**Hand-over after the visit to the rental firm**

They hire out crop-spraying gear by the day and want a folding four-rotor spraying drone. Their customers are growers with an hour's training, who land hard, leave chemical on everything and lose loose parts. We plan 3,000 a year.

- **Work:** 10 litres (10 kg) of spray, emptied within one flight. Laden hover for 0.14 h at no more than 3,640 W, with the rotors at 2,800 rpm for noise. Each rotor must pull 150 N for gusts.
- **Supply:** their own 44.4 V, 16 Ah packs, 165 x 90 x 218 mm plus a 46 mm handle, 4.77 kg, with a latch pocket in the back. The plug carries 110 A, or 250 A for seconds.
- **Nozzles:** their stock size, 110-015 flat fan, four of them, at least 100 mm above the ground when parked.
- **Size:** open, rotor discs included, within 2.3 x 1.8 m. Folded, blades still on, it rides in a pickup: 1.1 x 1.1 m of floor, 0.75 m high.
- **Mass:** two people lift it, so 20 kg at most with pack and empty tank.
- **Abuse:** a landing at three times full weight on one side. Outdoors, wet, hosed down: IP65.
- **Handling:** folding, filling and changing tank or pack without tools, and with nothing that comes loose to be lost. The depot changes a broken arm with hand tools in 30 minutes.

**Money:** they will pay about €5,000 with one pack, so it must cost us about €3,000 to build.

**The maker** moulds plastics, casts light metal and assembles small machines. It has no composite lay-up, and its metal stock comes in inch sizes. Final assembly is by hand, so every piece saved counts.

## Design

## What the flight asks for

I set 17.3 kg for the craft with its pack, so take-off is 27.3 kg.

- Hover: 27.3 x 9.81 / 4 = 67 N a rotor.
- Gust: 150 N a rotor. The rotor stands 533 mm from the arm's hinge, so the hinge sees 150 x 0.533 = 80 N m.
- Energy: 3,640 W x 0.14 h = 510 Wh, which is 72% of the pack's 710 Wh.
- Landing: 3 x 27.3 x 9.81 / 2 = 402 N on each of two legs.

Rotor diameter settles the power. I take 762 mm, at about 20 A or 890 W a rotor. A 660 mm rotor needs 762/660 = 1.15 times as much for the same thrust, about 4.2 kW in all, and misses the limit. A larger one would save some power, but it lengthens the arms.

## Where ten litres and a pack can stand

| Layout | Result |
|---|---|
| Pack on top of the tank | The tank's roof is about 600 mm up; 264 mm of pack and handle makes 864 mm, over the 750 limit |
| Pack upright under the tank | 178 mm of room for a 218 mm pack |
| Tank in the middle, pack behind it | About 655 mm high; chosen |

The tank's column stands within about 4 mm of the centre of the four rotors, but its upper part reaches further forward, so the trim still shifts a little as it empties. Pump, camera and flight electronics go in the nose, against the pack. Both tank and pack lift straight out.

## Folding four long arms

| Fold | Result |
|---|---|
| Downward | The rotor is 533 mm from a hinge 405 or 457 mm up: it meets the ground |
| Level, all at one height | The two arms of a side must lie side by side, which adds about 49 mm, a collar's radius and a tube's, to each side |
| Level, front arms at 405 mm and rear at 457 mm | The arms lie one above the other; chosen |

The 52 mm step leaves 12 mm between 40 mm tubes, and about 3 mm where a lock collar passes a tube. The price is a fixed order: rear arms first.

The folded blades must also miss the other arm's hinge. Turned some 36° off the arm, they point outward past it. The folded craft then measures about 910 x 900 mm, nozzles included.

## The hinge and its lock

An arm's end fitting turns on a brass sleeve in a die-cast socket, then lies in a half-round cradle. A collar with an M48 x 2 thread wedges on the cradle's 1:5 cone, so wear is taken up by screwing further. The skirt overlaps the cone by 10.5 mm; seven turns (14 mm) free it, and the collar stays on the tube.

- **Tube:** 40 x 37 mm carbon, bought, since the maker has no lay-up. At the fitting's mouth, 150 N x 455 mm / 1,683 mm³ = 41 MPa.
- **Socket screws:** four M5. The 83 N m at the seat pulls the lower pair with about 0.95 kN each, against some 4.5 kN of preload. A tapped aluminium plate behind the wall spreads that over the nylon. How much preload the nylon's creep leaves, and whether the wall itself bears the 83 N m when warm and wet, has still to be worked out and tested.
- **Stowage:** acetal clips on the body hold the folded tubes.

## Turning the rotors

The propeller sits directly on an outrunner motor, which leaves no gearbox to service.

| | Needed | Available |
|---|---|---|
| Hover torque | 2.5 N m at 2,800 rpm | 2.6 N m rated |
| Gust torque | 5.6 N m at 4,200 rpm | 60 A x 0.0955 N m/A = 5.7 N m |
| Thrust on the lower bearing | 150 N | about 0.36 kN axially, a quarter of the 6901's static rating |

Thrust grows with speed squared: 67 x (4,200/2,800)² = 150 N. That speed needs about 48 V, a nearly full pack: 4,800 rpm free, less 600 under load. At the nominal 44.4 V the propeller reaches some 3,900 rpm and 130 N. Both torques are estimates and pass by only 2 to 4%, so they and the motor's heat must be measured before the winding is settled. The cast pod houses the speed controller and takes its heat through a pad squeezed from 1 mm to 0.8.

Each blade pivots on a sleeve, so spinning straightens it and a knock can swing it. Its pull, an estimated 2.5 kN at 4,200 rpm, gives 19 MPa over the 134 mm² beside the eye. That is a mean; the eye's edge sees a few times as much, so the root's fatigue life in wet nylon must be worked out and proved by spinning.

## One body instead of a frame with boxes

Stacked carbon plates would have to be bought, and would leave the leads outside. A welded frame needs separate boxes and lids. I mould one ring in glass-filled nylon with 4 mm walls: nose tub, two hollow side rails, rear tub and battery bay. It carries all four arms and the legs, and the rails are the cable ducts. The tool is costly, but at 3,000 a year it replaces many pieces and much labour.

## Legs and drops

Legs are 19.05 x 1.5 mm tube, a stock inch size, leaning 19.5°. At the socket's mouth the hard landing gives 402 N x 107 mm / 337 mm³ = 128 MPa, before the braces help; 6061-T6 yields near 276. Each nozzle drop hangs from a hollow TPU root, which gives way to a knock.

## Materials and processes

| Pieces | Material | Process and what it asks |
|---|---|---|
| Ring body | PA6-GF30 | Moulded with four slides; the arms' cable bores are cut afterwards, as they lie aslant |
| Canopy, rear cover | ASA | Moulded, 2 mm walls |
| Leg sockets, tees, latches, pod covers, blades | PA6-GF30 | Moulded; the tees split so that they need no slides |
| Hinge sockets, fittings, collars, motor mounts, blade hubs | A380 | Die-cast with draft; holes drilled, and the faces of hinge and lock machined |
| Stator carriers, bell caps | 6061 | Turned, for true bearing and rotor seats |
| Shafts; sleeves | 303 steel; brass | Turned from bar |
| Legs, skids, braces, drop stems | 6061 | Sawn tube, cross-drilled, anodised |
| Tank | HDPE | Blow moulded |
| Cap; its tether | PP; TPU | Moulded |
| Tank feet | EPDM | Pressed |
| Gaskets | Sponge, NBR, EPDM | Pressed or die-cut |
| Deck | Phenolic laminate | Routed |
| Radar brackets | 5052 | Laser-cut and bent |
| Controller and distribution boards | FR4 | Etched and placed |

Bought: frameless motors, battery, arm tubes, bearings, pump, flow meter, nozzles, radars, camera, flight electronics, hoses and screws.

## Current and liquid

Hover draws 4 x 20 + 1.35 + 0.6 = 82 A through the 110 A plug. With all four controllers at their 60 A limit it is 242 A, close to the plug's 250. Main leads are 6 AWG and arm leads 12 AWG. Each arm's loom runs in a closed sleeve through the tube and hinge, and unplugs inside its tub.

From the tank, a 12 mm hose feeds meter and pump; 8 mm hoses run to the drops and 6 mm to the nozzles. Four 015 tips pass about 4 x 0.6 = 2.4 L/min at 3 bar, so the tank empties in some 4.2 minutes. The pump is rated at 5 L/min.

## Building and mending it

1. Inserts, hinge sockets, clips and camera go on the body, then power board, deck and modules.
2. Pump, meter and landing gear follow underneath.
3. Arms are built on the bench with their motors, then bolted in and wired; pods are closed and drops fitted.
4. Rail covers, canopy and rear cover close the body; blades, tank, pack and the latches that hold them come last.

To change an arm, the depot opens its tub, unplugs the loom, backs off the collar and draws the pivot bolt. For a front arm the tank comes out first, as it covers two of the canopy's screws, and the spray hose is released.

## Check against the brief

| Target | Verdict |
|---|---|
| 10 litres | Estimated 10.5; to be tested by filling |
| Emptied in one flight | Met by calculation, 4.2 of the flight's 8.4 min |
| 0.14 h, 3,640 W, 2,800 rpm | Calculated at 82 A and 72% of the pack; to be tested, as 82 A x 44.4 V = 3,640 W leaves no margin. If it draws more, the rotors must grow or the craft lose mass |
| 150 N a rotor | Missed on a part-used pack: 150 N at 48 V, about 130 N at 44.4 V, by calculation. Before release the motor must be wound for a gust late in the flight: at a guessed 3.3 V for each of the pack's 12 cells, to be measured, 4,800 / (12 x 3.3) = 121 rpm/V. That takes 5.6 / 0.0955 x 1.21 = 71 A, so the controllers and arm plugs, now 60 A, must be rated for it, and a shared cap keep the four within 250 A, which means that not all four can pull 150 N at once; whether that will do is a question for the rental firm, and open |
| Customer's pack and plug | Pack met, 165 x 90 mm in a 168 x 93 mm bay; hover met, 82 A of 110. The 242 A peak is only 3% under 250, less than the controllers' limits may stray, so it too needs the shared cap |
| Nozzles 100 mm up | Met, 117 mm |
| Open 2.3 x 1.8 m | Met, 2.04 x 1.58 m |
| Folded 1.1 x 1.1 x 0.75 m | Met, about 0.91 x 0.90 x 0.66 m with the blades turned as described |
| 20 kg | 17.3 kg budgeted; to be weighed |
| Hard landing | To be tested; without the braces' help each leg insert sees about 1.2 kN |
| IP65 | To be tested; the motors are open: their windings are sealed, and their 6901 bearings must be ordered with seals |
| Chemical on everything | Not shown: solvents in some sprays craze ASA and polycarbonate and swell EPDM, so covers, lenses and tank seals must be soaked in the growers' sprays, and changed if they suffer |
| No tools, no loose parts | Met: collars, cap and latches stay on the craft |
| Arm in 30 minutes | To be tested |
| €3,000 | Not costed; the single body, split tees, stock tube and direct drive serve it, but pieces, tools and labour must be priced before release |

Weak spots that must be put right before release:

- Nothing senses a collar left loose: each hinge socket needs a sealed switch that the collar closes when home, and the motors must not start until all four are closed. As the tight position moves with wear, it must be tested that a collar which only just closes its switch cannot unscrew in flight.
- The arm outlets have no fuses, and a chafed loom can start a fire: each needs one on the distribution board, rated to carry the gust current and still save the 12 AWG lead.
- Four rotors cannot spare one, so the flight controller is set to keep the craft below 10 m and 6 m/s, inside a boundary, and to stop all motors when it tips past 60°. It cannot know where people stand, so the grower must set the boundary anew for each field, 30 m from anyone. A fall from 10 m takes 1.4 s; with a guessed 1 s before the motors stop, the craft carries 6 x 2.4 = 14 m. The boundary doubles that, as three rotors can throw a tipping craft further; how far must be tested before release.

The height radar hangs only 95 mm above the ground, lower than the nozzles. It has to rise by at least 22 mm, and its brace and the obstacle radar with it; the suction hose and the radars' cables run close by, and their new paths have to be worked out.

Apart from the flight limits, which are settings, none of these changes is in the model yet: it still has the motor's present winding, the 60 A controllers and arm plugs and the low radar, and it lacks the shared current cap, the collar switches and the arm fuses. Still to be worked out are arm plugs that pass the 18 mm cable entry, the switches' seats and sealed leads, and a distribution board with room for four fuses.

design.py (build123d, millimetres) builds the pieces and their assembly, and ends with product, the parts list, where each made piece names the folder of its shop programs. Its other words: bodies: what moves as one, the first standing still; joins: how the copies of a body hold; joints: a tree, each at 0 in the pose drawn; stops: copies that meet at the end of a range; order: each copy with the way it comes from, and how far; show: about six seconds of the product at work; bends: pressed aside as the other moves; yearly: how many are made in a year; spec: the ratings, loads, sizes and flows of such a product; drives: what moves each axis; tools: tool points with their payload; balances: it walks, flies, swims or balances; harnesses: wires and cables with their ends, holds and runs, cut to length. Part 1 of 4:

FILE: design.py
"""Folding four-rotor crop-spraying drone, 10 litres. The nose points to -y, the craft's left side to +x."""

import math
from functools import cache

from build123d import *


DRAFT = 1.0
FINE_DRAFT = 0.6
CAST_DRAFT = 2.0

# Arms: s runs out along an arm from the face of its hinge socket, t toward the side to which it folds
ROOT_X, FRONT_Y, REAR_Y = 175, -211, 196
FRONT_Z, REAR_Z = 405, 457
FRONT_SWEEP, REAR_SWEEP = 22.6, 25.5
REACH = 505
TUBE_D, TUBE_BORE, TUBE_LENGTH, TUBE_START = 40, 37, 440, 15.5
PIVOT = (-28, 25)
PIVOT_SLEEVE_D, PIVOT_SINK = 9, 2.2
SOCKET_LENGTH, SOCKET_BASE, SOCKET_FACE, SOCKET_HALF = 48, 42, 28, 26
SOCKET_WALL, SLOT_FLOOR = 4, -43
SOCKET_BOLTS = [(t, z) for t in (-7.5, 22.5) for z in (-13.5, 13.5)]
NUT_PLATE, NUT_PLATE_THICK = 44.45, 6.35
CRADLE, CRADLE_ROOT, CRADLE_TAPER, COLLAR_GAP = 12, 50.8, 1 / 5, 1.5  # the collar seats on the cradle's cone, short of the socket's face
LOCK_THREAD, LOCK_PITCH, LOCK_TURNS = 48, 2, 7
FITTING_START, SHANK_END, THREAD_END, FITTING_END = -25, CRADLE + 0.2, 38, 50
SHANK_CAST, SHANK_WIDTH, SHANK_BACK = 40.6, 39.8, 19.95  # shank and eye are milled to one width, and to a half round for the cradle
TUBE_SEAT, RIVET_LAND, RIVET_S, RIVET_D, RIVET_HEAD = 40.3, 45.2, 44, 4, 7.5
COLLAR_D, COLLAR_LENGTH = 56, 57
POST_S, POST_SCREW_T, POST_HEIGHT = -30, 11.5, 53
POST_D, POST_BORE = 15.4, 11.2  # the nut of an SMA plug, 9.2 across its corners, passes the narrow end
HOSE_CLIP_S, HOSE_DROP = 237, 34
GROMMET_HOLE, ARM_ENTRY, GROMMET_T, LOOM_D, POD_ENTRY = 16, 18, 3, 9.4, 14  # an XT60 plug passes the arm's entry
COAX_D, COAX_RISE = 1.8, 6.3

# Ring body
WALL, RIB, RIB_T = 4, 3, -20  # a rib stands behind each hinge seat, beside its nut plate
TROUGH_R = 2
FLOOR_Z, TUNNEL_Z, TUNNEL_X = 372, 391, 66
NOSE_RIDGE, NOSE_CORNER, NOSE_Z, NOSE_LEAN = (0, -313), (88, -288), 500, 15
NOSE_X, NOSE_BACK, NOSE_CHEEK = 134, -85, (93, -283, 486)
RIM_KNEE, RIM_Z, RIM_SLOPE = -184, 444, 24
WEDGE_END, WEDGE_CAP = -143, 3
WEDGE_SCREW = (139.5, -153.5)
RAIL_IN, RAIL_OUT, RAIL_Z = 91, 121, 425
RAIL_COVER, RAIL_GAP, RAIL_TAPE, TAPE_GRIP, RAIL_SCREW_X = 2.5, 1, 28, 0.4, 89
REAR_FRONT, REAR_X, REAR_FLOOR_Z, REAR_RIM_Z = 84, 123, 422, REAR_Z + SOCKET_HALF
TAIL_ROOT, TAIL_CORNER, TAIL_LEAN = (62, 249), (52, 274), DRAFT
BAY, BAY_Y, BAY_Z = (168, 93), 136, 348
BAY_RAMP, BAY_FLARE, BAY_PAD_X, BAY_PAD_Z = 12, 5, 50, 402
LATCH_REACH, LATCH_TAIL, LATCH_WIDTH, LATCH_THICK, LATCH_PLAY, LATCH_PEG = 27, 15, 16, 4.2, 0.5, 4
TANK_LATCHES, PACK_LATCH = [(105, 0), (-105, 0)], (-19, 202.5)
GASKET, GASKET_GAP = 1.5, 1.2
CANOPY_GASKET, CANOPY_GAP, REAR_GASKET = 3.5, 2.5, 2  # closed-cell sponge
COVER_WALL, COVER_BOSS, COVER_STOP = 2, 6.6, 5.2  # each cover screw clamps a stop through the gasket
CANOPY_SCREWS = [(48, -291), (117.5, -208.5), (127, -107), (42, -91.5)]  # the last pair lies under the tank
COVER_TOP = 511
LIP_INSET, LIP_THICK, LIP_CORNER, TAIL_POCKET, SHOULDER_POCKET = 2.5, 1.6, 10, 88, 48  # the rear cover's sealing lip
REAR_COVER_SCREWS = [(89, 112), (47.5, 267.5)]
CLIP_Y, CLIP_SCREW_Y, CLIP_SCREW_Z = (-107, 103.5), 12, (-17, 17)
CLIP_Z, CLIP_MOUTH, JAW_THICK = 407, 33.5, 4.4
CLIP_WALL, CLIP_FOOT = 2.2, 4.2
PANEL_SCREWS, PANEL_PILOT, PANEL_SEAT = [(76, -78), (76, -98)], (2.4, 6.4), 7.1
TAIL_Z, TAIL_SCREW_X = 454, 26
DECK_Z, DECK_THICK, DECK_HALF, DECK_Y = 431, 3, 74, (-260, -111)
DECK_SCREWS = [(side * x, y) for side in (-1, 1) for x, y in ((69, -228), (62, -185), (67, -119))] + [(0, -160), (0, -254)]
BOARD_AT, BOARD_THICK = (0, 222, 434), 1.6
BOARD_OUTLINE = [(-66, -24, 3), (66, -24, 3), (66, 10, 3), (47, 24, 3), (-47, 24, 3), (-66, 10, 3)]
BOARD_SCREWS = [(-38, -19), (38, -19), (-32, 19), (32, 19)]
ARM_OUTLETS, FUSED_OUTLET = [(25, -9), (52, -9)], (22, 13)
INLET_Y, INLET_SCREWS, POLE_PITCH = 204, [(-23, 191), (23, 191)], 18
INLET = (36, 17)  # QS8-S
BELLY_GROMMET = (0, -102)
CAMERA_Y, CAMERA_SCREW_X = -263, 22
CAMERA_ENTRY, CAMERA_GLAND = (0, CAMERA_Y - 5), 1.2  # for an 11 x 1.5 O-ring
PUMP_Y, PUMP_SCREWS = -180, [(x, y) for x in (-42, -2) for y in (-31, 31)]
METER_AT, METER_SCREW_X = (-36, -118), 20

# Tank
TANK_WALL, TANK_PLAY, TANK_GUIDE = 3, 0.5, (47, 40)
TANK_SEAT_Z, TANK_BOTTOM_Z = RAIL_Z + RAIL_GAP + RAIL_COVER, 229
DISH = [(0, 211.5), (26, 211.5, 40), (50, 216, 50), (79, TANK_BOTTOM_Z, 12), (120, TANK_BOTTOM_Z + 1)]
RELIEF_R, RELIEF_DEPTH, RELIEF_Z, FLOOR_EDGE = 70, 9, 362, 5
TANK_LOWER, TANK_CHAMFER = (84, 72), 25
FLUTE_HALF, FLUTE_Z, FLUTE_DEPTH = 18, (242, 350), 3
CAP_AT, CAP_TILT, CAP_D, CAP_HEIGHT = (0, -115, 637), 12, 120, 22
NECK_D, NECK_PITCH, NECK_TOP, NECK_RIB_Z = 96, 5, -4.1, -19
OUTLET_D, OUTLET_BORE, OUTLET_PITCH, OUTLET_Z = 34, 20, 4, 198
RIB_HEIGHT, RIB_CREST, RIB_FLANK = 1.3, 1, 25
HANDLE_WIDTH, TANK_BLEND = 23, 1.5
RUNNER_END, RUNNER_Y, RUNNER_Z, NOTCH_X, NOTCH_DEPTH = 70, 39.5, 216, 57, 0.8
FOOT_INSIDE, FOOT_Z = (40, 25), 178  # the feet reach 2 below the outlet valve

# Landing gear
GEAR_D, GEAR_WALL = 19.05, 1.5  # the stock tube nearest to 20 mm
GEAR_BORE, TEE_D = GEAR_D + 0.02, 25.6
SKID_X, SKID_Z, SKID_LENGTH = 228, 18, 590
SLEEVE_LENGTH = 152
LEG_Y, LEG_LEAN, LEG_SCREW_Y = 112, 19.5, 19
BRACE_Z = 146
TEE_SEAT, TEE_BRANCH, TEE_EAR, EAR_OUT, EAR_HALF, SLIT = 16, 42, 35, 15.5, 6, 1.6
LEG_SEAT, LEG_SOCKET, LEG_EARS, NUT_POCKET = 9, 56, (31, 48), 2.5
BRACKET_THICK, BRACKET_DROP, BRACKET_BEND, BRACKET_Y = 1.9, 23, 2, (-43, 22)
RADAR_HALF, RADAR_BACK, RADAR_PIVOT, RADAR_LOCK, RADAR_TILT, RADAR_SLOT = 35, 8, (-29, 42), 40, 7, 10
SADDLE_SCREWS, SADDLE_FLANGE = [(x, y) for x in (-18, 18) for y in (-15, 15)], 3.5

# Pod: z from the arm's axis
POD_D, POD_RIM, POD_DECK, POD_TOP, POD_BOTTOM = 89, -12, 6.5, 10, -22
POD_WALL, POD_DRAFT = 2.6, 1.5
THROAT_END, THROAT_SWEEP, THROAT_BLEND = -46, 36, 70
PAN_D, PAN_CHAMFER, POD_SCREW_Z = 78, 2.5, -18
PAN_RIBS, PAN_RIB_STEP = 9, 7.5
CLAMP_D, CLAMP_END, LOCATOR_X, LOCATOR_Z = 46, -94, -70, 23.6
CLAMP_SCREWS = [(x, y) for x in (-88, -78) for y in (-25, 25)]
POD_SCREWS = [(x, y) for x in (-27, 27) for y in (-27, 27)]
ESC_D, ESC_FLAT, ESC_BACK = 70, 32.5, 4
POD_ENTRY_Z, POD_ENTRY_DIP = -1.8, 18  # the loom dips under the controller
ESC_SCREWS = [(0, 30), (0, -30), (-27, 12)]
HEAT_PAD, HEAT_PAD_X, HEAT_GAP = (22, 44, 1), 14, 0.8  # the controller squeezes the pad against its pedestal
ESC_LEADS = [(-8, y, d) for y, d in ((5.6, 3), (-5.6, 3), (1.1, 0.8), (-1.1, 0.8))]
PHASE_HOLE, PHASE_LEADS = (19.2, 31.3), [(29.5, 9, 3), (31, 0, 3), (29.5, -9, 3)]
CARRIER_SCREWS = [(x, y) for x in (-12.5, 12.5) for y in (-12.5, 12.5)]
STATOR_D, STATOR_BORE, STATOR_Z, STATOR_HEIGHT = 81, 46, 14, 20
CARRIER_D, CARRIER_TOP = 50, 36
BEARING, BEARING_SEAT = (12, 24, 6), 23.99  # 6901; each outer ring is pressed home on its shoulder in an M7 seat
WAVE_GAP, WAVE_DRAWN = 0.6, 0.8  # wave washers are drawn flat
BELL_D, BELL_SPIGOT, BELL_SEAT, BELL_TOP = 88, 85, 39.5, 44
AIR_INLET, FAN_SLOTS, FAN_SLOT, FAN_START, FAN_ROOF = 2.5, 12, 12.7, 31, 42
HUB_SCREWS = [(x, y) for x in (-7, 7) for y in (-15.5, 15.5)]
HUB_TOP, BLADE_PIVOT, BLADE_ROOT, BLADE_EYE, BLADE_BOSS, BLADE_WASHER, PLATE_THICK = 54.5, 36, 8, 10, 17, 2, 2.66
ROTOR_D, ROTOR_PITCH = 762, 228.6
CAMBER = 0.045  # of the chord: some 67 N of thrust for 2.5 N m at 2800 rpm
# radius, leading edge, trailing edge, thickness, thickness at the edges, share of the full pitch
BLADE_ROWS = [(48, 15, -15, 6, 6, 0), (62, 16, -19.5, 6, 3, 0.3), (80, 19, -33, 5.4, 1.4, 0.72), (104, 22, -46, 4.8, 1, 1), (140, 21, -43, 4.5, 1, 1),
              (200, 18.5, -35, 4.2, 1, 1), (260, 16, -27, 3.7, 1, 1), (320, 13.5, -20, 3.1, 1, 1), (ROTOR_D / 2, 11, -13, 2.2, 1, 1)]

# Nozzle drop: z from the arm's axis
STEM_D, STEM_WALL = 17.462, 1.2  # the stock tube nearest to 18 mm
DROP_SCREW_Y, ROOT_D, ROOT_END = 17, 25, -70
YOKE_TOP, YOKE_BOLT_Z, STEM_END = -129, -136, -162
NOZZLE_SHANK, NOZZLE_INLET = 12, -195
NOZZLE_X, NOZZLE_TOP, YOKE_END, NOZZLE_CAP_Z = 98, -198, -222, -263

# Supply
PACK_VOLTS, FULL_VOLTS, MOTOR_AMPS, PHASE_AMPS, PUMP_AMPS, AVIONICS_AMPS = 44.4, 50.4, 20, 22, 1.35, 0.6

# Sizes that follow from those above
X, Y, Z = Vector(1, 0, 0), Vector(0, 1, 0), Vector(0, 0, 1)
ADD, CUT, KEEP = Mode.ADD, Mode.SUBTRACT, Mode.INTERSECT
SIDES = (1, -1)


def sin(degrees):
    return math.sin(math.radians(degrees))


def cos(degrees):
    return math.cos(math.radians(degrees))


def tan(degrees):
    return math.tan(math.radians(degrees))


def leg_x(z):
    return SKID_X - (z - SKID_Z) * tan(LEG_LEAN)


def rim_z(y):
    return RIM_Z + max(RIM_KNEE - y, 0) * tan(RIM_SLOPE)


def both_sides(points):
    return [(side * p[0], *p[1:]) for side in SIDES for p in points]


def whole(half):
    """An outline from its half at +x."""
    return half + [(-p[0], *p[1:]) for p in reversed(half) if p[0]]


def spot(place, *point):
    return (place * Pos(*point)).position


def way(place, *direction):
    return spot(place, *direction) - place.position


ARM_NAMES = ["front left", "front right", "rear left", "rear right"]
FOLD_WAY, SPIN_WAY = (1, -1, -1, 1), (-1, 1, 1, -1)  # 1 is anticlockwise from above
FOLD_ANGLES = [90 + FRONT_SWEEP] * 2 + [90 + REAR_SWEEP] * 2
ARMS = [Pos(side * ROOT_X, y, z) * Rot(0, 0, 90 - side * (90 - sweep)) for y, z, sweep in ((FRONT_Y, FRONT_Z, -FRONT_SWEEP), (REAR_Y, REAR_Z, REAR_SWEEP)) for side in SIDES]
HINGES = [arm * Rot(90 - 90 * fold, 0, 0) for arm, fold in zip(ARMS, FOLD_WAY)]
PIVOTS = [Pos(spot(hinge, *PIVOT, 0)) for hinge in HINGES]
PODS = [arm * Pos(REACH, 0, 0) for arm in ARMS]
TUBE_STOP = TUBE_START + TUBE_LENGTH - REACH
LOOM_ENTRY = Plane(Pos(TUBE_STOP + 3.2, 0, POD_ENTRY_Z) * Rot(0, 90 + POD_ENTRY_DIP, 0))
BLADE_Z = HUB_TOP + BLADE_WASHER + BLADE_ROOT / 2
PLATE_Z = HUB_TOP + 2 * BLADE_WASHER + BLADE_ROOT + WAVE_GAP
LEG_LENGTH = (FLOOR_Z - SKID_Z) / cos(LEG_LEAN) - TEE_SEAT - LEG_SEAT
BRACE_LENGTH = 2 * (leg_x(BRACE_Z) - TEE_SEAT)
NECK = Plane(Pos(CAP_AT) * Rot(CAP_TILT, 0, 0))
COVER_Z = REAR_RIM_Z + GASKET_GAP
WEDGE_Z, RAIL_X = RIM_Z - WEDGE_CAP - GASKET_GAP, (RAIL_IN + RAIL_OUT) / 2
RAIL_SCREWS = [(RAIL_SCREW_X, end * TANK_GUIDE[1]) for end in SIDES]
LATCHES = [Pos(*at, z) * Rot(0, 0, turn) * Rot(180, 0, 0) for at, z, turn in zip(TANK_LATCHES + [PACK_LATCH], (FLOOR_Z, FLOOR_Z, REAR_FLOOR_Z), (180, 0, -90))]
MAIN_LEADS = [(side * POLE_PITCH / 2, INLET_Y - BOARD_AT[1], 5.4) for side in SIDES]


# Features: each adds to, or cuts from, the part that is being built


def level(z):
    return Plane.XY.offset(z)


def turned(profile, plane=Plane.XY, mode=ADD):
    """Revolves (radius, height) points about the plane's normal."""
    with BuildSketch(Plane(plane.origin, plane.x_dir, -plane.y_dir)) as section:
        Polygon(*profile, align=None)
    revolve(section.sketch, Axis(plane.origin, plane.z_dir), mode=mode)


def rod(at, along, d, length, draft=0, mode=ADD):
    turned([(0, 0), (d / 2, 0), (d / 2 - length * tan(draft), length), (0, length)], Plane(at, z_dir=along), mode)


def hole(at, along, d, depth, draft=0):
    rod(at, along, d, depth, draft, CUT)


def holes(points, z, along, d, depth, draft=0):
    """The same upright hole at each plan point."""
    with BuildPart() as drill:
        rod((0, 0, z), along, d, depth, draft)
    with Locations(*points):
        add(drill.part, mode=CUT)


def tapped(at, along, d, pitch, depth):
    """A blind thread, with the tap drill's further depth and point."""
    core, end = (d - pitch) / 2, depth + 3 * pitch
    turned([(0, 0), (d / 2, 0), (d / 2, depth), (core, depth), (core, end), (0, end + core / tan(59))], Plane(at, z_dir=along), CUT)


def corner_ways(corners):
    """Each corner's point, the ways in and out, and the angle between them."""
    points = [Vector(c[0], c[1]) for c in corners]
    ways = [(q - p).normalized() for p, q in zip(points, points[1:] + points[:1])]
    return [(p, a, b, math.atan2(a.cross(b).Z, a.dot(b))) for p, a, b in zip(points, ways[-1:] + ways, ways)]


def shrunk(corners, inset):
    """An outline's (x, y, radius) corners, moved inward."""
    found, moved = corner_ways(corners), []
    hand = math.copysign(1, sum(turn for *_, turn in found))
    for corner, (p, a, b, turn) in zip(corners, found):
        p = p + Z.cross(a + b).normalized() * (hand * inset / math.cos(turn / 2))
        moved.append((p.X, p.Y, corner[2] - inset * hand * math.copysign(1, turn) if len(corner) > 2 and corner[2] else 0))
    return moved


def contour(corners, inset=0):
    """A closed wire through (x, y) or (x, y, radius) corners, moved inward by inset."""
    corners, bends = shrunk(corners, inset), []
    for (_, _, r), (p, a, b, turn) in zip(corners, corner_ways(corners)):
        run = r * abs(math.tan(turn / 2))
        bends.append((p - a * run, p + (b - a).normalized() * (r / math.cos(turn / 2) - r), p + b * run) if r else (p,))
    edges = []
    for bend, following in zip(bends, bends[1:] + bends[:1]):
        edges += [Edge.make_three_point_arc(*bend)] if len(bend) > 1 else []
        edges += [Edge.make_line(bend[-1], following[0])] if (bend[-1] - following[0]).length > 1e-6 else []
    return Wire(edges)


def pad(corners, plane, height, draft=0, mode=ADD, both=False, inset=0):
    """Extrudes an outline from the plane; with draft it narrows on the way."""
    heights = (-height, 0, height) if both else (0, height)
    if draft:
        add(Solid.make_loft([plane.offset(h) * contour(corners, inset + abs(h) * tan(draft)) for h in heights], ruled=True), mode=mode)
    else:
        extrude(plane.offset(heights[0]) * Face(contour(corners, inset)), height - heights[0], dir=plane.z_dir, mode=mode)


def rect(x0, y0, x1, y1, r=0):
    return [(x0, y0, r), (x1, y0, r), (x1, y1, r), (x0, y1, r)]


def oblong(length, width, r=0, x=0, y=0):
    return rect(x - length / 2, y - width / 2, x + length / 2, y + width / 2, r)


def hexagon(flats):
    return [(flats / 2 / cos(30) * cos(a), flats / 2 / cos(30) * sin(a)) for a in range(0, 360, 60)]


def flank(p, q, z, lean):
    """A facet through the plan line p to q at height z, with the solid on its left; it leans outward as it rises."""
    out = Vector(q[1] - p[1], p[0] - q[0]).normalized()
    return Vector(p[0], p[1], z), out * cos(lean) - Z * sin(lean)


def facet(a, b, c):
    """A facet through three corners, anticlockwise from outside."""
    return Vector(a), (Vector(b) - Vector(a)).cross(Vector(c) - Vector(a)).normalized()


def paired(facets):
    return facets + [(Vector(-p.X, p.Y, p.Z), Vector(-n.X, n.Y, n.Z)) for p, n in facets if abs(n.X) > 1e-6]


def faceted(facets, inset=0, radius=0):
    """The block that the facets bound, each moved inward by inset; radius rounds its edges."""
    with BuildPart() as block:
        Box(800, 1000, 1600)
        for point, normal in facets:
            split(bisect_by=Plane(point - normal * (inset + radius), z_dir=normal), keep=Keep.BOTTOM)
        if radius:
            offset(amount=radius, kind=Kind.ARC)
    return block.part


# Ring body and its covers


def seat_point(arm, t):
    """A plan point on the seat of a left arm's hinge socket."""
    return tuple(spot(HINGES[arm], -SOCKET_LENGTH, t, 0))[:2]


def rim_line(lift=0):
    return [(y, rim_z(y) + lift) for y in (-380, RIM_KNEE, NOSE_BACK + 5)]


RAIL_FRONT, RAIL_REAR = NOSE_BACK - (RIM_Z - RAIL_Z) * tan(FINE_DRAFT), REAR_FRONT + (REAR_RIM_Z - RAIL_Z) * tan(FINE_DRAFT)
NOSE_FACE = flank(NOSE_RIDGE, NOSE_CORNER, NOSE_Z, NOSE_LEAN)
NOSE_PLANE = Plane(NOSE_FACE[0], Z.cross(NOSE_FACE[1]), NOSE_FACE[1])
TAIL_PLANE = Plane((0, TAIL_CORNER[1] - (REAR_RIM_Z - TAIL_Z) * tan(TAIL_LEAN), TAIL_Z), -X, (0, cos(TAIL_LEAN), -sin(TAIL_LEAN)))
PANEL_HOLES = [Plane(point, X, -Y) for point in both_sides([tuple(NOSE_PLANE.from_local_coords(p)) for p in PANEL_SCREWS])]
CLIP_SEATS = [Pos(side * (x - (z - CLIP_Z) * tan(DRAFT)), y, CLIP_Z) * Rot(0, 0, 90 - 90 * side) * Rot(0, DRAFT, 0)
              for x, z, y in zip((NOSE_X, REAR_X), (RIM_Z, REAR_RIM_Z), CLIP_Y) for side in SIDES]
CLIP_HOLES = [Plane(spot(seat, 0, side * CLIP_SCREW_Y, z), z_dir=way(seat, 1, 0, 0)) for seat in CLIP_SEATS for side in SIDES for z in CLIP_SCREW_Z]
LEG_HOLES = both_sides([(leg_x(FLOOR_Z), end * LEG_Y + side * LEG_SCREW_Y) for end in (-1, 1) for side in SIDES])
PUMP_HOLES = [(x, PUMP_Y + y) for x, y in PUMP_SCREWS]
BOARD_HOLES = [(x, BOARD_AT[1] + y) for x, y in BOARD_SCREWS]
METER_HOLES = [(METER_AT[0] + side * METER_SCREW_X * cos(45), METER_AT[1] - side * METER_SCREW_X * sin(45)) for side in SIDES]
WEDGE_TIP = seat_point(0, SOCKET_BASE + 1.5)


def front_seat(inset):
    return flank(seat_point(0, -40), seat_point(0, 0), FRONT_Z, FINE_DRAFT if inset > 0 else 0)


def nose_tub(inset, radius=0):
    return faceted(paired([NOSE_FACE, front_seat(inset),
                           flank((NOSE_X, RIM_KNEE), (NOSE_X, NOSE_BACK), RIM_Z, DRAFT), flank((NOSE_X, NOSE_BACK), (0, NOSE_BACK), RIM_Z, FINE_DRAFT),
                           facet(NOSE_CHEEK, (79, -256, FLOOR_Z), (113.5, -233.8, FLOOR_Z)), (Z * FLOOR_Z, -Z), (Z * 540, Z)]), inset, radius)


@cache
def ring(inset):
    """The nose tub, side rails and rear tub as one solid; with an inset, the trough inside them."""
    seat = flank(seat_point(2, SOCKET_BASE), seat_point(2, -SOCKET_BASE), REAR_Z, FINE_DRAFT if inset else 0)
    side, front = flank((REAR_X, 0), (REAR_X, 1), REAR_RIM_Z, DRAFT), flank((0, REAR_FRONT), (1, REAR_FRONT), REAR_RIM_Z, FINE_DRAFT)
    back = flank(seat_point(2, -SOCKET_BASE - 1), TAIL_ROOT, REAR_RIM_Z, DRAFT)
    floor, rear_floor, top = (Z * FLOOR_Z, -Z), (Z * REAR_FLOOR_Z, -Z), (Z * 540, Z)
    r = TROUGH_R if inset else 0
    with BuildPart() as half:
        add(faceted([flank((RAIL_OUT, 0), (RAIL_OUT, 1), RAIL_Z, DRAFT), flank((RAIL_IN, 1), (RAIL_IN, 0), RAIL_Z, DRAFT), (Y * 100, Y), (Y * -100, -Y), floor, top], inset, r))
        add(faceted([seat, flank((REAR_X, 120), seat_point(2, SOCKET_BASE + 1), REAR_RIM_Z, DRAFT), back, (X * 100, -X), rear_floor, top], inset, r))
        add(faceted([front_seat(inset), flank(WEDGE_TIP, (NOSE_X, WEDGE_END), WEDGE_Z, DRAFT), (Y * -200, -Y), (X * 115, -X), floor, top], inset, r))
    with BuildPart() as part:
        add(nose_tub(inset, r))
        add(half.part)
        mirror(half.part, Plane.YZ)
        add(faceted(paired([front, side, seat, back, (Y * TAIL_ROOT[1] + Y * 6, Y), rear_floor, top]), inset, r))
        add(faceted(paired([front, side, seat, facet((0, 140, FLOOR_Z), (0, 190, REAR_FLOOR_Z), (9, 140, FLOOR_Z)), (Y * 205, Y), floor, top]), inset, r))
        add(faceted(paired([flank(TAIL_ROOT, TAIL_CORNER, REAR_RIM_Z, DRAFT), flank(TAIL_CORNER, (0, TAIL_CORNER[1]), REAR_RIM_Z, TAIL_LEAN), (Y * 225, -Y), rear_floor, top]), inset, r))
        pad(whole([(54, -330), (54, -244), (TUNNEL_X, -222), (TUNNEL_X, -60)]), level(TUNNEL_Z + inset), -30, -5, CUT, inset=-inset)
    return part.part


def rib(a, b, ridge):
    """An upright rib on the plan line from a toward b; ridge: (distance from a, height) along its top."""
    along, top = (Vector(b) - Vector(a)).normalized(), max(z for _, z in ridge)
    with BuildPart() as part:
        pad(rect(-5, -RIB / 2, 400, RIB / 2), Plane((*a, top), along, Z), -130, -FINE_DRAFT)
        pad(ridge + [(ridge[-1][0], FLOOR_Z), (0, FLOOR_Z)], Plane(Vector(a), along, along.cross(Z)), 10, both=True, mode=KEEP)
    return part.part


def arm_ribs():
    """They lead the arms' bending across the body: the front pair cross under the deck, and the rear pair join the battery bay's back corners."""
    front, rear, corner = seat_point(0, RIB_T), seat_point(2, RIB_T), (BAY[0] / 2, BAY_Y + BAY[1] / 2 - 8)
    left = [rib(front, Vector(front) - way(ARMS[0], 1, 0, 0), [(0, RIM_Z), (20, RIM_Z), (50, DECK_Z - 0.5), (150, DECK_Z - 0.5), (240, FLOOR_Z + 1)]),
            rib(rear, corner, [(0, REAR_RIM_Z - 1), (44, REAR_RIM_Z - 1)])]
    return left + [part.mirror(Plane.YZ) for part in left]


BAY_OUTLINE = oblong(*BAY, 3, y=BAY_Y)


def bay_room():
    """Ramps round its floor centre the battery's foot."""
    with BuildPart() as part:
        pad(BAY_OUTLINE, level(BAY_Z + BAY_RAMP), 200, -FINE_DRAFT)
        pad(BAY_OUTLINE, level(BAY_Z + BAY_RAMP), -BAY_RAMP, 7)
    return part.part


def tub_bosses():
    """What stands in the tubs: screw bosses, lugs and floor ribs."""
    hump, r = TUNNEL_Z + WALL, COVER_BOSS / 2
    lugs = [(at, rim_z(at[1]) + 6, turn, r) for at, turn in zip(CANOPY_SCREWS, (-75, -FRONT_SWEEP, 0, 90))]
    lugs += [(at, REAR_RIM_Z + 1, turn, wide) for at, turn, wide in zip(REAR_COVER_SCREWS + INLET_SCREWS[1:], (180, 0, -90), (r, 12, r))]
    with BuildPart() as half:  # each lug runs square into its wall
        for at, top, turn, wide in lugs:
            pad(rect(-r, -r, 12, wide, r - 0.1), Plane(Pos(*at, top) * Rot(0, 0, turn)), -130, -FINE_DRAFT)
        pad([(-3.4, -2.4, 2.2), (5, -6), (8, 5), (-3.4, 9)], Plane((*WEDGE_SCREW, RIM_Z)), -130, -FINE_DRAFT)
    with BuildPart() as part:
        add(half.part)
        mirror(half.part, Plane.YZ)
        for x, y, z in (p.origin for p in PANEL_HOLES):
            pad(rect(x - 3.6, y - 2, x + 3.6, y + PANEL_SEAT - 0.04), level(z + 3.6), -30, -FINE_DRAFT)
        for x, y in DECK_SCREWS:
            rod((x, y, DECK_Z), -Z, COVER_BOSS, 60, -FINE_DRAFT)
        for points, top, d in ((PUMP_HOLES, hump + 5, 10), (METER_HOLES, hump + 5, 8), (LEG_HOLES, FLOOR_Z + 12, 12), (BOARD_HOLES, BOARD_AT[2], 7.4),
                               (TANK_LATCHES, FLOOR_Z + 10.5, 11), ([PACK_LATCH], REAR_FLOOR_Z + 10.5, 11)):
            for x, y in points:
                rod((x, y, top), -Z, d, 12, -DRAFT)
        for y in (-236, -150):
            pad(oblong(300, 2.2, y=y), level(hump + 5), -30, -FINE_DRAFT)
    return part.part


def tank_guides():
    """Those on the rails are also the bosses of the rail covers' screws."""
    with BuildPart() as part:
        r, end = RAIL_SCREW_X - TANK_LOWER[0] - TANK_PLAY, TANK_LOWER[1] - TANK_GUIDE[0] * tan(DRAFT) + TANK_PLAY
        for x, y in both_sides(RAIL_SCREWS):
            turned([(0, 0), (r, 0), (r - 0.2, -12), (r - 0.8, -13), (0, -13)], Plane((x, y, RAIL_Z)))
        for a, b in both_sides([(1, 1), (1, -1)]):
            pad(oblong(3.4, 15, 1, a * TANK_GUIDE[0], b * (end + 7.5)), level(RAIL_Z), -29, FINE_DRAFT)
    return part.part


def latch_slot():
    """The battery's latch swings through it; it widens downward, and drains the bay."""
    with BuildPart() as part:
        pad(rect(11, -25, PACK_LATCH[1] - BAY_Y - BAY[1] / 2, 9, 1), Plane(LATCHES[2]), 80, -3.5)
    return part.part


def wall_holes():
    """The holes through the body's walls, in sets by the way that their pins leave: each one's mouth, length and width. Those that cross a hinge seat aslant are long enough for their screws."""
    seats = [(Plane(spot(hinge, -SOCKET_LENGTH, t, z), way(hinge, *Y), way(hinge, *X)), 7.4, 5.4) for hinge in HINGES for t, z in SOCKET_BOLTS]
    sides = seats + [(p, 4, 4) for p in CLIP_HOLES]
    tail = [(Plane(TAIL_PLANE.location * Pos(x, 0, 0)), *[4 if x else GROMMET_HOLE] * 2) for x in (-TAIL_SCREW_X, 0, TAIL_SCREW_X)]
    floor = [(at, 3.4) for at in both_sides([(CAMERA_SCREW_X, CAMERA_Y, TUNNEL_Z)])] + [(at, 10) for at in both_sides([(60, BAY_Y, BAY_Z - WALL)]) + [(*CAMERA_ENTRY, TUNNEL_Z)]]
    return [*((X * side, [mouth for mouth in sides if mouth[0].origin.X * side > 0]) for side in SIDES), (-Y, [(p, 3.2, 3.2) for p in PANEL_HOLES]), (Y, tail),
            (-Z, [(Plane(at, X, -Z), d, d) for at, d in floor + [((*BELLY_GROMMET, TUNNEL_Z), GROMMET_HOLE)]])]


def wall_hole(out, mouth, length, width):
    slant, ends = out / out.dot(mouth.z_dir), []
    for depth in (-1.5, (PANEL_SEAT if out == -Y else WALL) + 0.5):
        inset = (depth - WALL / 2) * tan(FINE_DRAFT) * slant.length ** 2
        outline = Wire.make_circle(width / 2 - inset) if length == width else contour(oblong(length, width, width / 2), inset)
        ends.append(Pos(slant * (WALL / 2 - depth)) * (mouth.offset(-WALL / 2) * outline))
    return Solid.make_loft(ends, ruled=True)


# The tall lugs are cored from below and from above: screw, shift from it, height of the mouth, diameter, depth upward
LUG_CORES = [(CANOPY_SCREWS[1], (0.7, 0), FLOOR_Z, 5.4, 50), (CANOPY_SCREWS[2], (1, 0), FLOOR_Z, 5, 44), (CANOPY_SCREWS[3], (0, 1), TUNNEL_Z, 5, 25), (WEDGE_SCREW, (1, -0.8), FLOOR_Z, 5.6, 53),
             (REAR_COVER_SCREWS[0], (0, 0), BAY_Z - WALL, 5.6, 78), (REAR_COVER_SCREWS[1], (0, 0), REAR_FLOOR_Z, 5.4, 47), (INLET_SCREWS[1], (0, -1), REAR_FLOOR_Z - 3, 4.6, 44),
             *((at, (0, 0), rim_z(at[1]), 3.8, -24) for at in CANOPY_SCREWS[1:]), (REAR_COVER_SCREWS[0], (0, 0), REAR_RIM_Z, 3.8, -32)]


@cache
def ring_moulding():
    with BuildPart() as trough:
        add(ring(WALL))
        pad(oblong(BAY[0] + 9, BAY[1], 7, y=BAY_Y - 24.5), level(FLOOR_Z), 180, FINE_DRAFT, CUT)
        pad(oblong(BAY[0] + 11.6, 56, 7, y=BAY_Y + 24.3), level(FLOOR_Z), 180, FINE_DRAFT, CUT)
        add(arm_ribs(), mode=CUT)
        add(tub_bosses(), mode=CUT)
    with BuildPart() as part:
        add(ring(0))
        pad(BAY_OUTLINE, level(BAY_Z - WALL), 78, -FINE_DRAFT, inset=0.3 - WALL)
        for latch in LATCHES:
            rod(spot(latch, *[(LATCH_WIDTH + LATCH_PEG) / 2] * 2, 0), -Z, LATCH_PEG, LATCH_PEG, DRAFT)
        add(latch_slot(), mode=CUT)
        hole((*CAMERA_ENTRY, TUNNEL_Z), Z, 14.6, CAMERA_GLAND, 3)
        pad(oblong(BAY[0] - 6, 20, y=REAR_FRONT), level(RAIL_Z), 120, -3, CUT)
        pad(rim_line() + [(NOSE_BACK + 5, 600), (-380, 600)], Plane.YZ, 200, both=True, mode=CUT)
        pad(rect(0, REAR_RIM_Z, 400, 600), Plane.YZ, 200, both=True, mode=CUT)
        add(faceted([flank((0, RAIL_FRONT), (1, RAIL_FRONT), RAIL_Z, FINE_DRAFT), flank((1, RAIL_REAR), (0, RAIL_REAR), RAIL_Z, FINE_DRAFT), (Z * RAIL_Z, -Z)]), mode=CUT)
        pad(rect(-200, RIM_KNEE, 200, WEDGE_END), level(WEDGE_Z), 10, mode=CUT)
        add(tank_guides())
        mouth = BAY_Y - BAY[1] / 2 - BAY_FLARE - 0.6  # the bay's front wall is flared
        pad(rect(1.5 - BAY[0] / 2, mouth - 2, BAY[0] / 2 - 1.5, BAY_Y), level(RAIL_Z), -14, 20)
        pad(rect(3.5 - BAY[0] / 2, mouth, BAY[0] / 2 - 3.5, BAY_Y), level(RAIL_Z), -14, 30, CUT)
        add(bay_room(), mode=CUT)
        add(trough.part, mode=CUT)
        for x, y in CANOPY_SCREWS:
            holes(both_sides([(x, y)]), rim_z(y) + 2, -Z, 4, 12)
        holes(both_sides(REAR_COVER_SCREWS) + INLET_SCREWS, REAR_RIM_Z, -Z, 4, 10)
        for screw, shift, z, d, depth in LUG_CORES:
            holes(both_sides([tuple(Vector(screw) + shift)]), z, Z * depth, d, abs(depth), FINE_DRAFT)
        holes(DECK_SCREWS, DECK_Z, -Z, 3.8, 28, FINE_DRAFT)  # cores the deck's posts
        holes(DECK_SCREWS, DECK_Z, -Z, 4, 9)
        holes(both_sides(RAIL_SCREWS), RAIL_Z, -Z, 4, 10)
        holes(both_sides([WEDGE_SCREW]), WEDGE_Z, -Z, 4, 10)
        holes(BOARD_HOLES, BOARD_AT[2], -Z, 4, 8)
        holes(PUMP_HOLES, TUNNEL_Z, Z, 5, 6.5)
        holes(METER_HOLES, TUNNEL_Z, Z, 4, 6.5)
        holes(LEG_HOLES + TANK_LATCHES, FLOOR_Z, Z, 6, 9)
        holes([PACK_LATCH], REAR_FLOOR_Z, Z, 6, 9)
        add([wall_hole(out, *mouth) for out, mouths in wall_holes() for mouth in mouths], mode=CUT)
    return part.part


CABLE_ENTRIES = [(spot(hinge, -SOCKET_LENGTH, GROMMET_T, 0), way(hinge, *-X), ARM_ENTRY, WALL + 0.8) for hinge in HINGES]


@cache
def make_ring_body():
    """Each arm's cable entry stands square to its hinge seat, so that the grommet seals in it."""
    with BuildPart() as part:
        add(ring_moulding())
        for entry in CABLE_ENTRIES:
            hole(*entry)
    return part.part


WEDGE_OUTLINE = [(NOSE_X - WALL, RIM_KNEE), (WEDGE_TIP[0] - (WEDGE_TIP[1] - RIM_KNEE) * tan(FRONT_SWEEP), RIM_KNEE), WEDGE_TIP, (NOSE_X, WEDGE_END - 0.3), (NOSE_X - WALL, WEDGE_END - 0.3)]
WEDGE_SEAL = WEDGE_OUTLINE + [(NOSE_X - WALL, WEDGE_END - 3)] + [(WEDGE_SCREW[0] + x, WEDGE_SCREW[1] + y, r) for x, y, r in ((-4.2, 4.5, 1), (-4.2, -3.6, 2), (1, -5.2, 1))]


def wedge_plate(outline, thickness):
    with BuildPart() as part:
        pad(outline, Plane.XY, thickness / 2, both=True)
        hole((*WEDGE_SCREW, -thickness / 2), Z, 3.4, thickness)
    return part.part


@cache
def make_wedge_cap():
    """The lid over a front hinge's nut plate; it carries the canopy's gasket across. Turned over, it serves the other side."""
    return wedge_plate(WEDGE_OUTLINE, WEDGE_CAP)


@cache
def make_wedge_gasket():
    """It lies on the wedge's two outer walls and its lug; the third side opens into the tub."""
    return wedge_plate(WEDGE_SEAL, GASKET)


LATCH_HUB = BLADE_ROOT + 2 * BLADE_WASHER  # it turns on the same sleeve as a blade


@cache
def make_latch():
    """A winged turn-button: a quarter turn, from one side of its peg to the other, puts its tongue into the tank's or the battery's pocket."""
    with BuildPart() as part:
        pad([(x, y, r) for y, x, r in whole([(LATCH_WIDTH / 2, -LATCH_TAIL, 4), (LATCH_WIDTH / 2, 12, 0), (LATCH_WIDTH / 2 - 2, LATCH_REACH, 4)])], Plane.XY, LATCH_THICK, DRAFT)
        pad(oblong(2 * LATCH_TAIL - 1, 3.4, 1.2), level(LATCH_THICK), 15, DRAFT)
        rod((0, 0, LATCH_THICK), Z, LATCH_WIDTH - 0.6, LATCH_HUB - LATCH_THICK, DRAFT)
        hole((0, 0, LATCH_HUB), Z, LATCH_WIDTH, 10, -DRAFT)
        hole((0, 0, 0), Z, BLADE_EYE + 0.25, LATCH_HUB, FINE_DRAFT)
    return part.part


def rail_notch(inset):
    """The notch between the two tubs in which a rail lies, from the front rim to the rear one, as seen from the side."""
    front, rear = (top - RAIL_Z for top in (RIM_Z, REAR_RIM_Z))
    return [(RAIL_FRONT + inset - front * tan(FINE_DRAFT), RAIL_Z + front), (RAIL_FRONT + inset, RAIL_Z + inset), (RAIL_REAR - inset, RAIL_Z + inset), (RAIL_REAR - inset + rear * tan(FINE_DRAFT), RAIL_Z + rear)]


RAIL_HALF, RAIL_UPSTAND, RAIL_EAR = (RAIL_OUT - RAIL_IN) / 2, 2, 3


def tongue_half(z):
    """Half the width of the tongue with which a rail cover bridges a tub's rim at height z."""
    return RAIL_HALF - WALL + (z - RAIL_Z) * tan(DRAFT) - 0.2


def rail_cover(side):
    """The lid of a side rail's cable trough, drawn about the rail's middle line. Its upstands close the two tubs; each screw clamps a stop beside the gasket."""
    outside, inside = rail_notch(RAIL_GAP), rail_notch(RAIL_GAP + RAIL_UPSTAND)
    inside[1:3] = [(y, TANK_SEAT_Z, 1) for y, _ in inside[1:3]]
    with BuildPart() as part:
        pad(outside + inside[::-1], Plane.YZ, RAIL_HALF, FINE_DRAFT, both=True)
        for (y, z), inward in ((outside[0], -1), (outside[-1], 1)):
            pad(rect(y - inward, z - RAIL_COVER, y + inward * WALL, z), Plane.YZ, tongue_half(z), FINE_DRAFT, both=True)
        for x, y in RAIL_SCREWS:
            x = side * (x - RAIL_X)
            pad([(x + side * u, y + v, r) for v, u, r in whole([(8, RAIL_X - RAIL_TAPE / 2 - RAIL_SCREW_X, 0), (5, -4.4, 4)])], level(RAIL_Z), RAIL_EAR)
            turned([(0, 1), (3.4, 1), (3.4, 0), (1.7, -1.7), (1.7, -RAIL_EAR), (0, -RAIL_EAR)], Plane((x, y, RAIL_Z + RAIL_EAR)), CUT)
    return part.part


@cache
def make_left_rail_cover():
    return rail_cover(1)


@cache
def make_right_rail_cover():
    return rail_cover(-1)


@cache
def make_nose_blank():
    """The V-shaped panel over the nose, with a raised frame and two ribbed cheeks."""
    cheek = [(54, -62), (94, -62), (90, -130), (69, -130), (63, -106)]
    with BuildPart() as hollow:
        pad(cheek, NOSE_PLANE, 5, 24, inset=3.6)
        fillet([e for e in hollow.edges() if NOSE_PLANE.to_local_coords(e.center()).Z > 1], 1.3)
        for point in PANEL_SCREWS:
            hole(NOSE_PLANE.from_local_coords(point) + Y * 3, -Y, 5.8, 12, -DRAFT)
    with BuildPart() as half:
        pad([(-5, 2), (92, -12), (94.5, -62), (90.5, -131), (68, -131), (62, -110), (-5, -110)], NOSE_PLANE, 2.4, 16.5)
        pad([(-5, 1), (91, -13), (93, -66), (84, -66), (81, -21.5), (-5, -9)], NOSE_PLANE.offset(2.4), 1.6, 35)
        pad(cheek, NOSE_PLANE.offset(2.4), 5.2, 22, inset=0.6)
        for x, low in ((66, -103), (74, -120), (82, -120)):
            pad([(x, -69), (x + 4.5, -69), (x * 0.8 + 20, low), (x * 0.8 + 16, low)], NOSE_PLANE.offset(7.6), 1.2, 25)
        add(hollow.part, mode=CUT)
        for point in PANEL_SCREWS:
            hole(NOSE_PLANE.from_local_coords(point) + Y, -Y, PANEL_PILOT[0] + 0.05, PANEL_PILOT[1] + 1, FINE_DRAFT)
        split(bisect_by=Plane.YZ)
    with BuildPart() as part:
        add(half.part)
        mirror(half.part, Plane.YZ)
    return part.part


@cache
def make_tail_blank():
    """Closes the tail; the status lamp shines through it."""
    with BuildPart() as part:
        pad(oblong(68, 40, 8), Plane.XY, 2.5, 5)
        for side in SIDES:
            hole((side * TAIL_SCREW_X, 0, 0), Z, 3.4, 2.5)
    return part.part


CANOPY_Z, CANOPY_EAVE = RIM_Z + CANOPY_GAP, RIM_Z + 4.2
CANOPY_TIP, CANOPY_CORNER, CANOPY_KNEE, CANOPY_HEEL = (0, -320, 507), (91, -293, 495), (136, RIM_KNEE, CANOPY_EAVE), (136, NOSE_BACK, CANOPY_EAVE)
CANOPY_SHOULDER = (71, -154, 559)
CANOPY_BACK = facet((0, *CANOPY_HEEL[1:]), CANOPY_SHOULDER, CANOPY_HEEL)


def canopy_form(inset):
    corners = [CANOPY_TIP, CANOPY_CORNER, CANOPY_KNEE, CANOPY_HEEL]
    roof = [facet(a, b, CANOPY_SHOULDER) for a, b in zip(corners, corners[1:])]
    return faceted(paired(roof + [CANOPY_BACK, (Z * 420, -Z)]), inset, 4 - inset)


def canopy_seat(y):
    return rim_z(y) + CANOPY_GAP + 3.5


@cache
def make_canopy():
    with BuildPart() as room:
        add(canopy_form(COVER_WALL))
        pad(whole([NOSE_RIDGE, NOSE_CHEEK[:2], (NOSE_X, RIM_KNEE), (NOSE_X, NOSE_BACK)]), level(RIM_Z - 30), 170, FINE_DRAFT, KEEP, inset=2)  # leaves a lip on the gasket
        for x, y in both_sides(CANOPY_SCREWS):
            hole((x, y, rim_z(y) - 6), Z, 10, 60, -DRAFT)
    with BuildPart() as part:
        add(canopy_form(0))
        add(room.part, mode=CUT)
        pad(rim_line(CANOPY_GAP)[:2] + [(0, CANOPY_Z), (0, 400), (-600, 400), (-600, rim_z(-380))], Plane.YZ, 250, both=True, mode=CUT)
        for x, y in both_sides(CANOPY_SCREWS):
            with BuildPart():
                rod((x, y, canopy_seat(y)), -Z, COVER_STOP, 8, DRAFT)
                pad(rim_line() + rim_line(3)[::-1], Plane.YZ, 200, both=True, mode=KEEP)
            hole((x, y, canopy_seat(y)), Z, 6.4, 60, -DRAFT)
            hole((x, y, canopy_seat(y)), -Z, 3.6, 8)
    return part.part


@cache
def make_canopy_gasket():
    with BuildPart() as part:
        add(nose_tub(0))
        add(nose_tub(WALL + 0.5), mode=CUT)
        for x, y in both_sides(CANOPY_SCREWS):
            rod((x, y, rim_z(y) - 6), Z, 11.8, 14)
            hole((x, y, rim_z(y) - 6), Z, COVER_STOP, 14)
        pad(rim_line() + rim_line(CANOPY_GASKET)[::-1], Plane.YZ, 200, both=True, mode=KEEP)
    return part.part


EAR_SCREWS = both_sides([tuple(spot(HINGES[2], POST_S, t, 0))[:2] for t in (POST_SCREW_T, -POST_SCREW_T)])
REAR_RIM = [(REAR_X, REAR_FRONT), (REAR_X, 120), seat_point(2, SOCKET_BASE + 1), seat_point(2, -SOCKET_BASE - 1), TAIL_ROOT, TAIL_CORNER]


def round_inlet(margin):
    return oblong(INLET[0] + 2 * margin, INLET[1] + 2 * margin, 3 + margin / 2, y=INLET_Y)


def rear_cover_form(inset):
    z, base = COVER_Z, (Z * (COVER_Z - 2 * inset), -Z)
    with BuildPart() as part:
        add(faceted(paired([flank((0, REAR_FRONT), (1, REAR_FRONT), z, -2), flank((REAR_X, 0), (REAR_X, 1), z, -24), flank((REAR_X, 213), (TAIL_ROOT[0], 250), z, -24),
                            flank((1, 252), (0, 252), z, -24), facet((113, 0, 505), (113, 9, 505), (100, 0, COVER_TOP)), (Z * COVER_TOP, Z), base]), inset, inset / 2))
        add(faceted(paired([flank((0, 216), (1, 216), z + 26, -35), flank((64, 216), (62, 250), z, -14), flank((63, 250), (53, 276), z, -14), flank((53, 276), (0, 285), z, -22),
                            facet((0, 220, 523), (50, 220, 521), (0, 270, 520)), (Y * 205, -Y), base]), inset, inset / 2))
        pad(oblong(BAY[0] + 3, BAY[1] + 43, 4, y=BAY_Y - 20), level(z - 5), 50, -2, CUT, inset=-inset)
    return part.part


def rear_lip():
    """Where the cover overhangs the tub, at its shoulders and its tail, a lip comes down on the gasket; pockets core it from behind."""
    *_, seat, shoulder, root, corner = (Vector(p) for p in REAR_RIM)
    toward = lambda a, b, length: tuple(a + (b - a).normalized() * length)[:2]
    base, outside = level(COVER_Z - 2 * COVER_WALL), LIP_INSET - LIP_THICK
    with BuildPart() as pockets:
        pad(oblong(TAIL_POCKET, 40, y=corner.Y), base, 50, DRAFT)
        for x, y in both_sides([toward(shoulder, root, SHOULDER_POCKET / 4)]):
            rod((x, y, base.origin.Z), Z, SHOULDER_POCKET, 50, DRAFT)
        pad(whole(REAR_RIM), base, 50, -FINE_DRAFT, CUT, inset=outside)
    with BuildPart() as part:
        pad(rect(-REAR_X, seat.Y, REAR_X, corner.Y + 20), base, 50)
        pad(whole(REAR_RIM[:-1] + [toward(corner, root, LIP_CORNER), toward(corner, corner - X, LIP_CORNER)]), base, 50, FINE_DRAFT, CUT, inset=LIP_INSET)
        add(pockets.part, mode=CUT)
    return part.part

@cache
def make_rear_cover():
    ear = [(REAR_X - 12, 112), (REAR_X, 118)] + [(*tuple(spot(HINGES[2], s, t, 0))[:2], r) for s, t, r in
                                                 ((-SOCKET_LENGTH, SOCKET_BASE + 2, 0), (-0.5, SOCKET_FACE + 1, 4), (-0.5, -SOCKET_FACE - 1, 4), (-SOCKET_LENGTH - 2, -SOCKET_BASE - 3, 0))]
    with BuildPart() as room:
        add(rear_cover_form(COVER_WALL))
        add(rear_lip(), mode=CUT)
        for x, y in both_sides(REAR_COVER_SCREWS):
            hole((x, y, COVER_Z - 5), Z, 10, 50, -DRAFT)
    with BuildPart() as part:
        add(rear_cover_form(0))
        for side in SIDES:
            pad([(side * p[0], *p[1:]) for p in ear], level(COVER_Z), 2.5, 10)
        add(room.part, mode=CUT)
        pad(round_inlet(2), level(500), 30, -3, CUT)
        for x, y in both_sides(REAR_COVER_SCREWS):
            hole((x, y, COVER_Z + 2.5), Z, 6.4, 50, -DRAFT)
            rod((x, y, COVER_Z), -Z, COVER_STOP, GASKET_GAP, 5)
        for x, y in EAR_SCREWS:
            rod((x, y, COVER_Z), -Z, 8, GASKET_GAP, 5)
        for x, y in both_sides(REAR_COVER_SCREWS) + EAR_SCREWS:
            hole((x, y, COVER_Z + 2.5), -Z, 3.6, 5)
    return part.part


def rear_gasket_outline():
    """A flat horseshoe over the rear tub; the tail's opening clears the power leads."""
    inner = BAY[0] / 2 + 1.5
    return whole([(inner, BAY_Y + BAY[1] / 2 + 1.5), (inner, REAR_FRONT)] + REAR_RIM)


REAR_GASKET_WINDOW = whole([(90, 188), (90, 120), (96, 116), (96, 108), (90, 104), (90, 89), (118, 89), (118, 123), (143, 139), (109, 211), (58, 246), (52, 260), (36, 260), (34, 269)])


@cache
def make_rear_gasket():
    with BuildPart() as part:
        pad(rear_gasket_outline(), Plane.XY, REAR_GASKET)
        pad(REAR_GASKET_WINDOW, Plane.XY, REAR_GASKET, mode=CUT)
        for x, y in both_sides(REAR_COVER_SCREWS):
            hole((x, y, 0), Z, COVER_STOP, REAR_GASKET)
    return part.part


INLET_SEAL = round_inlet(5), round_inlet(-0.5)


@cache
def make_inlet_seal():
    """Bonded under the rear cover's window; its lip grips the battery socket."""
    with BuildPart() as part:
        pad(INLET_SEAL[0], Plane.XY, GASKET)
        pad(INLET_SEAL[1], Plane.XY, GASKET, mode=CUT)
    return part.part


def clip_jaw(arm, seat):
    """Where a folded left arm crosses a clip, in the clip's own XZ plane."""
    at = Plane(seat).to_local_coords(Vector(PIVOTS[arm].position.X + PIVOT[1], seat.position.Y, PIVOTS[arm].position.Z))
    return at.X, at.Z


FRONT_JAW, REAR_JAW = clip_jaw(2, CLIP_SEATS[0]), clip_jaw(0, CLIP_SEATS[2])


def stowage_clip(jaw, web, cell, origin, columns):
    """A C-shaped spring jaw on a honeycomb web; it lets the folded arm go at some 50 N, twice what the arm weighs there. columns: the first and last row of each."""
    r, half, lip, pitch = TUBE_D / 2, 8.5, CLIP_MOUTH / 2, cell + CLIP_WALL
    lean, plane = half * tan(DRAFT), Plane((jaw[0], 0, jaw[1]), X, -Y)
    with BuildPart() as comb:
        for k, (first, last) in enumerate(columns):
            for row in range(first, last + 1):
                pad(hexagon(cell), Plane((origin[0] + k * pitch * cos(30), 0, origin[1] + (row + k % 2 / 2) * pitch), X, -Y), half, -DRAFT, both=True)
        pad(web, Plane.XZ, half, -DRAFT, KEEP, both=True, inset=CLIP_WALL + 0.3)
    with BuildPart() as foot:
        pad(oblong(32, 60), Plane.YZ, CLIP_FOOT + 1, 5)
        pad(rect(-1, -29, CLIP_FOOT, 29), Plane.XZ, 17, FINE_DRAFT, KEEP, both=True)
        fillet([e for e in foot.edges() if 3 < e.length < 5 and abs(e.center().Y) > 1], 3)
    with BuildPart() as part:
        pad(web, Plane.XZ, half - 1.5, DRAFT, both=True)
        add(comb.part, mode=CUT)
        turned([(0, -half), (r + JAW_THICK - lean, -half), (r + JAW_THICK, 0), (r + JAW_THICK - lean, half), (0, half)], plane)
        for side in SIDES:
            pad(rect(-8, side * (r + 3.3), 18, side * (r + 6)), plane, half, -DRAFT, CUT, both=True)  # clears the other arm's collar
            pad([(-2, side * (lip - 2)), (18, side * (lip - 2)), (18, side * (r + 2.4)), (11, side * (r + 1.5)), (-2, side * (r + 2))], plane, half, DRAFT, both=True)
        turned([(0, -half), (r + lean, -half), (r, 0), (r + lean, half), (0, half)], plane, CUT)
        pad([(0, -lip), (12, -lip), (25, -lip - 7), (25, lip + 7), (12, lip), (0, lip)], plane, half, -DRAFT, CUT, both=True)
        add(foot.part)
        for y, z in both_sides([(CLIP_SCREW_Y, z) for z in CLIP_SCREW_Z]):
            hole((0, y, z), X, 3.4, CLIP_FOOT)
    return part.part


@cache
def make_front_clip():
    x, z = FRONT_JAW
    return stowage_clip(FRONT_JAW, [(0.5, -27), (14, -27), (21, -8), (21, 12.5, 8), (x - 9, z - 20.5), (x - 21, z + 6), (11, 32), (0.5, 25.5)],
                        7, (4, 3.5), [(-3, 2), (-3, 2), (-1, 4), (2, 4), (3, 3)])


@cache
def make_rear_clip():
    x, z = REAR_JAW
    return stowage_clip(REAR_JAW, [(0.5, -27), (12, -27), (x - 19, z - 9), (x - 15, z + 16), (12, 27), (0.5, 27)],
                        7.5, (5, 3.5), [(-3, 2), (-3, 1), (-2, 2), (-2, 1), (-1, 1)])


DECK_OUTLINE = rect(-DECK_HALF, DECK_Y[0], DECK_HALF, DECK_Y[1], 6)


@cache
def make_deck():
    with BuildPart() as part:
        pad(DECK_OUTLINE, Plane.XY, DECK_THICK)
        for x, y in DECK_SCREWS:
            hole((x, y, 0), Z, 3.4, DECK_THICK)
    return part.part


@cache
def make_antenna_post():
    with BuildPart() as part:
        pad(oblong(13, 2 * POST_SCREW_T + 13, 6.5), Plane.XY, 3, 3)
        rod((0, 0, 0), Z, POST_D + 1.6, 5, 3)
        rod((0, 0, 0), Z, POST_D, POST_HEIGHT + 10, FINE_DRAFT)
        hole((0, 0, 0), Z, POST_BORE, POST_HEIGHT + 10, FINE_DRAFT)
        for side in SIDES:
            hole((0, side * POST_SCREW_T, 0), Z, 3.4, 3)
    return part.part


# Tank


def handle(inset):
    half = HANDLE_WIDTH / 2 - inset
    with BuildPart() as part:
        pad([(-27, 560), (77, 560), (72.5, 646.5, 11), (-18, 655.5, 11)], Plane.YZ, half, 2, both=True, inset=inset)
        pad([(-4, 550), (51, 550), (52, 627, 5), (-1.5, 632, 5)], Plane.YZ, half, -2, CUT, both=True, inset=-inset)
        fillet([e for face in part.faces().filter_by(Plane.YZ) for e in face.edges() if e.center().Z > 570], 7 - inset)
    return part.part


def runner(end, inset):
    """A dovetail along the blow mould's pull, which comes out of the dished floor at both sides; a foot slides on at each."""
    with BuildPart() as part:
        pad([(end * RUNNER_Y + y, *rest) for y, *rest in whole([(13.5, RUNNER_Z, 5 + inset / 5), (5.5, RUNNER_Z + 22)])], Plane.YZ, RUNNER_END - inset, FINE_DRAFT, both=True,
            inset=inset - RUNNER_END * tan(FINE_DRAFT))
        fillet([e for face in part.faces().filter_by(Plane.YZ) for e in face.edges().sort_by(Axis.Z)[:-1]], 4.7 - inset * 0.8)
    return part.part


def runner_notches(inset=0):
    """A bead in each foot snaps into one."""
    with BuildPart() as part:
        for side in SIDES:
            rod((side * NOTCH_X, -RUNNER_END, RUNNER_Z + NOTCH_DEPTH - 5), Y, 10 + 2 * inset, 2 * RUNNER_END)
    return part.part


def crowned(point, normal):
    """A facet that lies across the blow mould's parting, with draft to both sides."""
    return Vector(point), Vector(normal).normalized() * cos(DRAFT) + X * sin(DRAFT)


def above_dish(inset=0):
    """All that lies over the tank's floor, which drains to the outlet from every side."""
    with BuildPart() as part:
        corners = shrunk(DISH + [(DISH[-1][0], 500), (0, 500)], inset)
        corners[0], corners[-1] = (0, corners[0][1]), (0, corners[-1][1])
        revolve(Plane.XZ * Face(contour(corners)), Axis.Z)
    return part.part
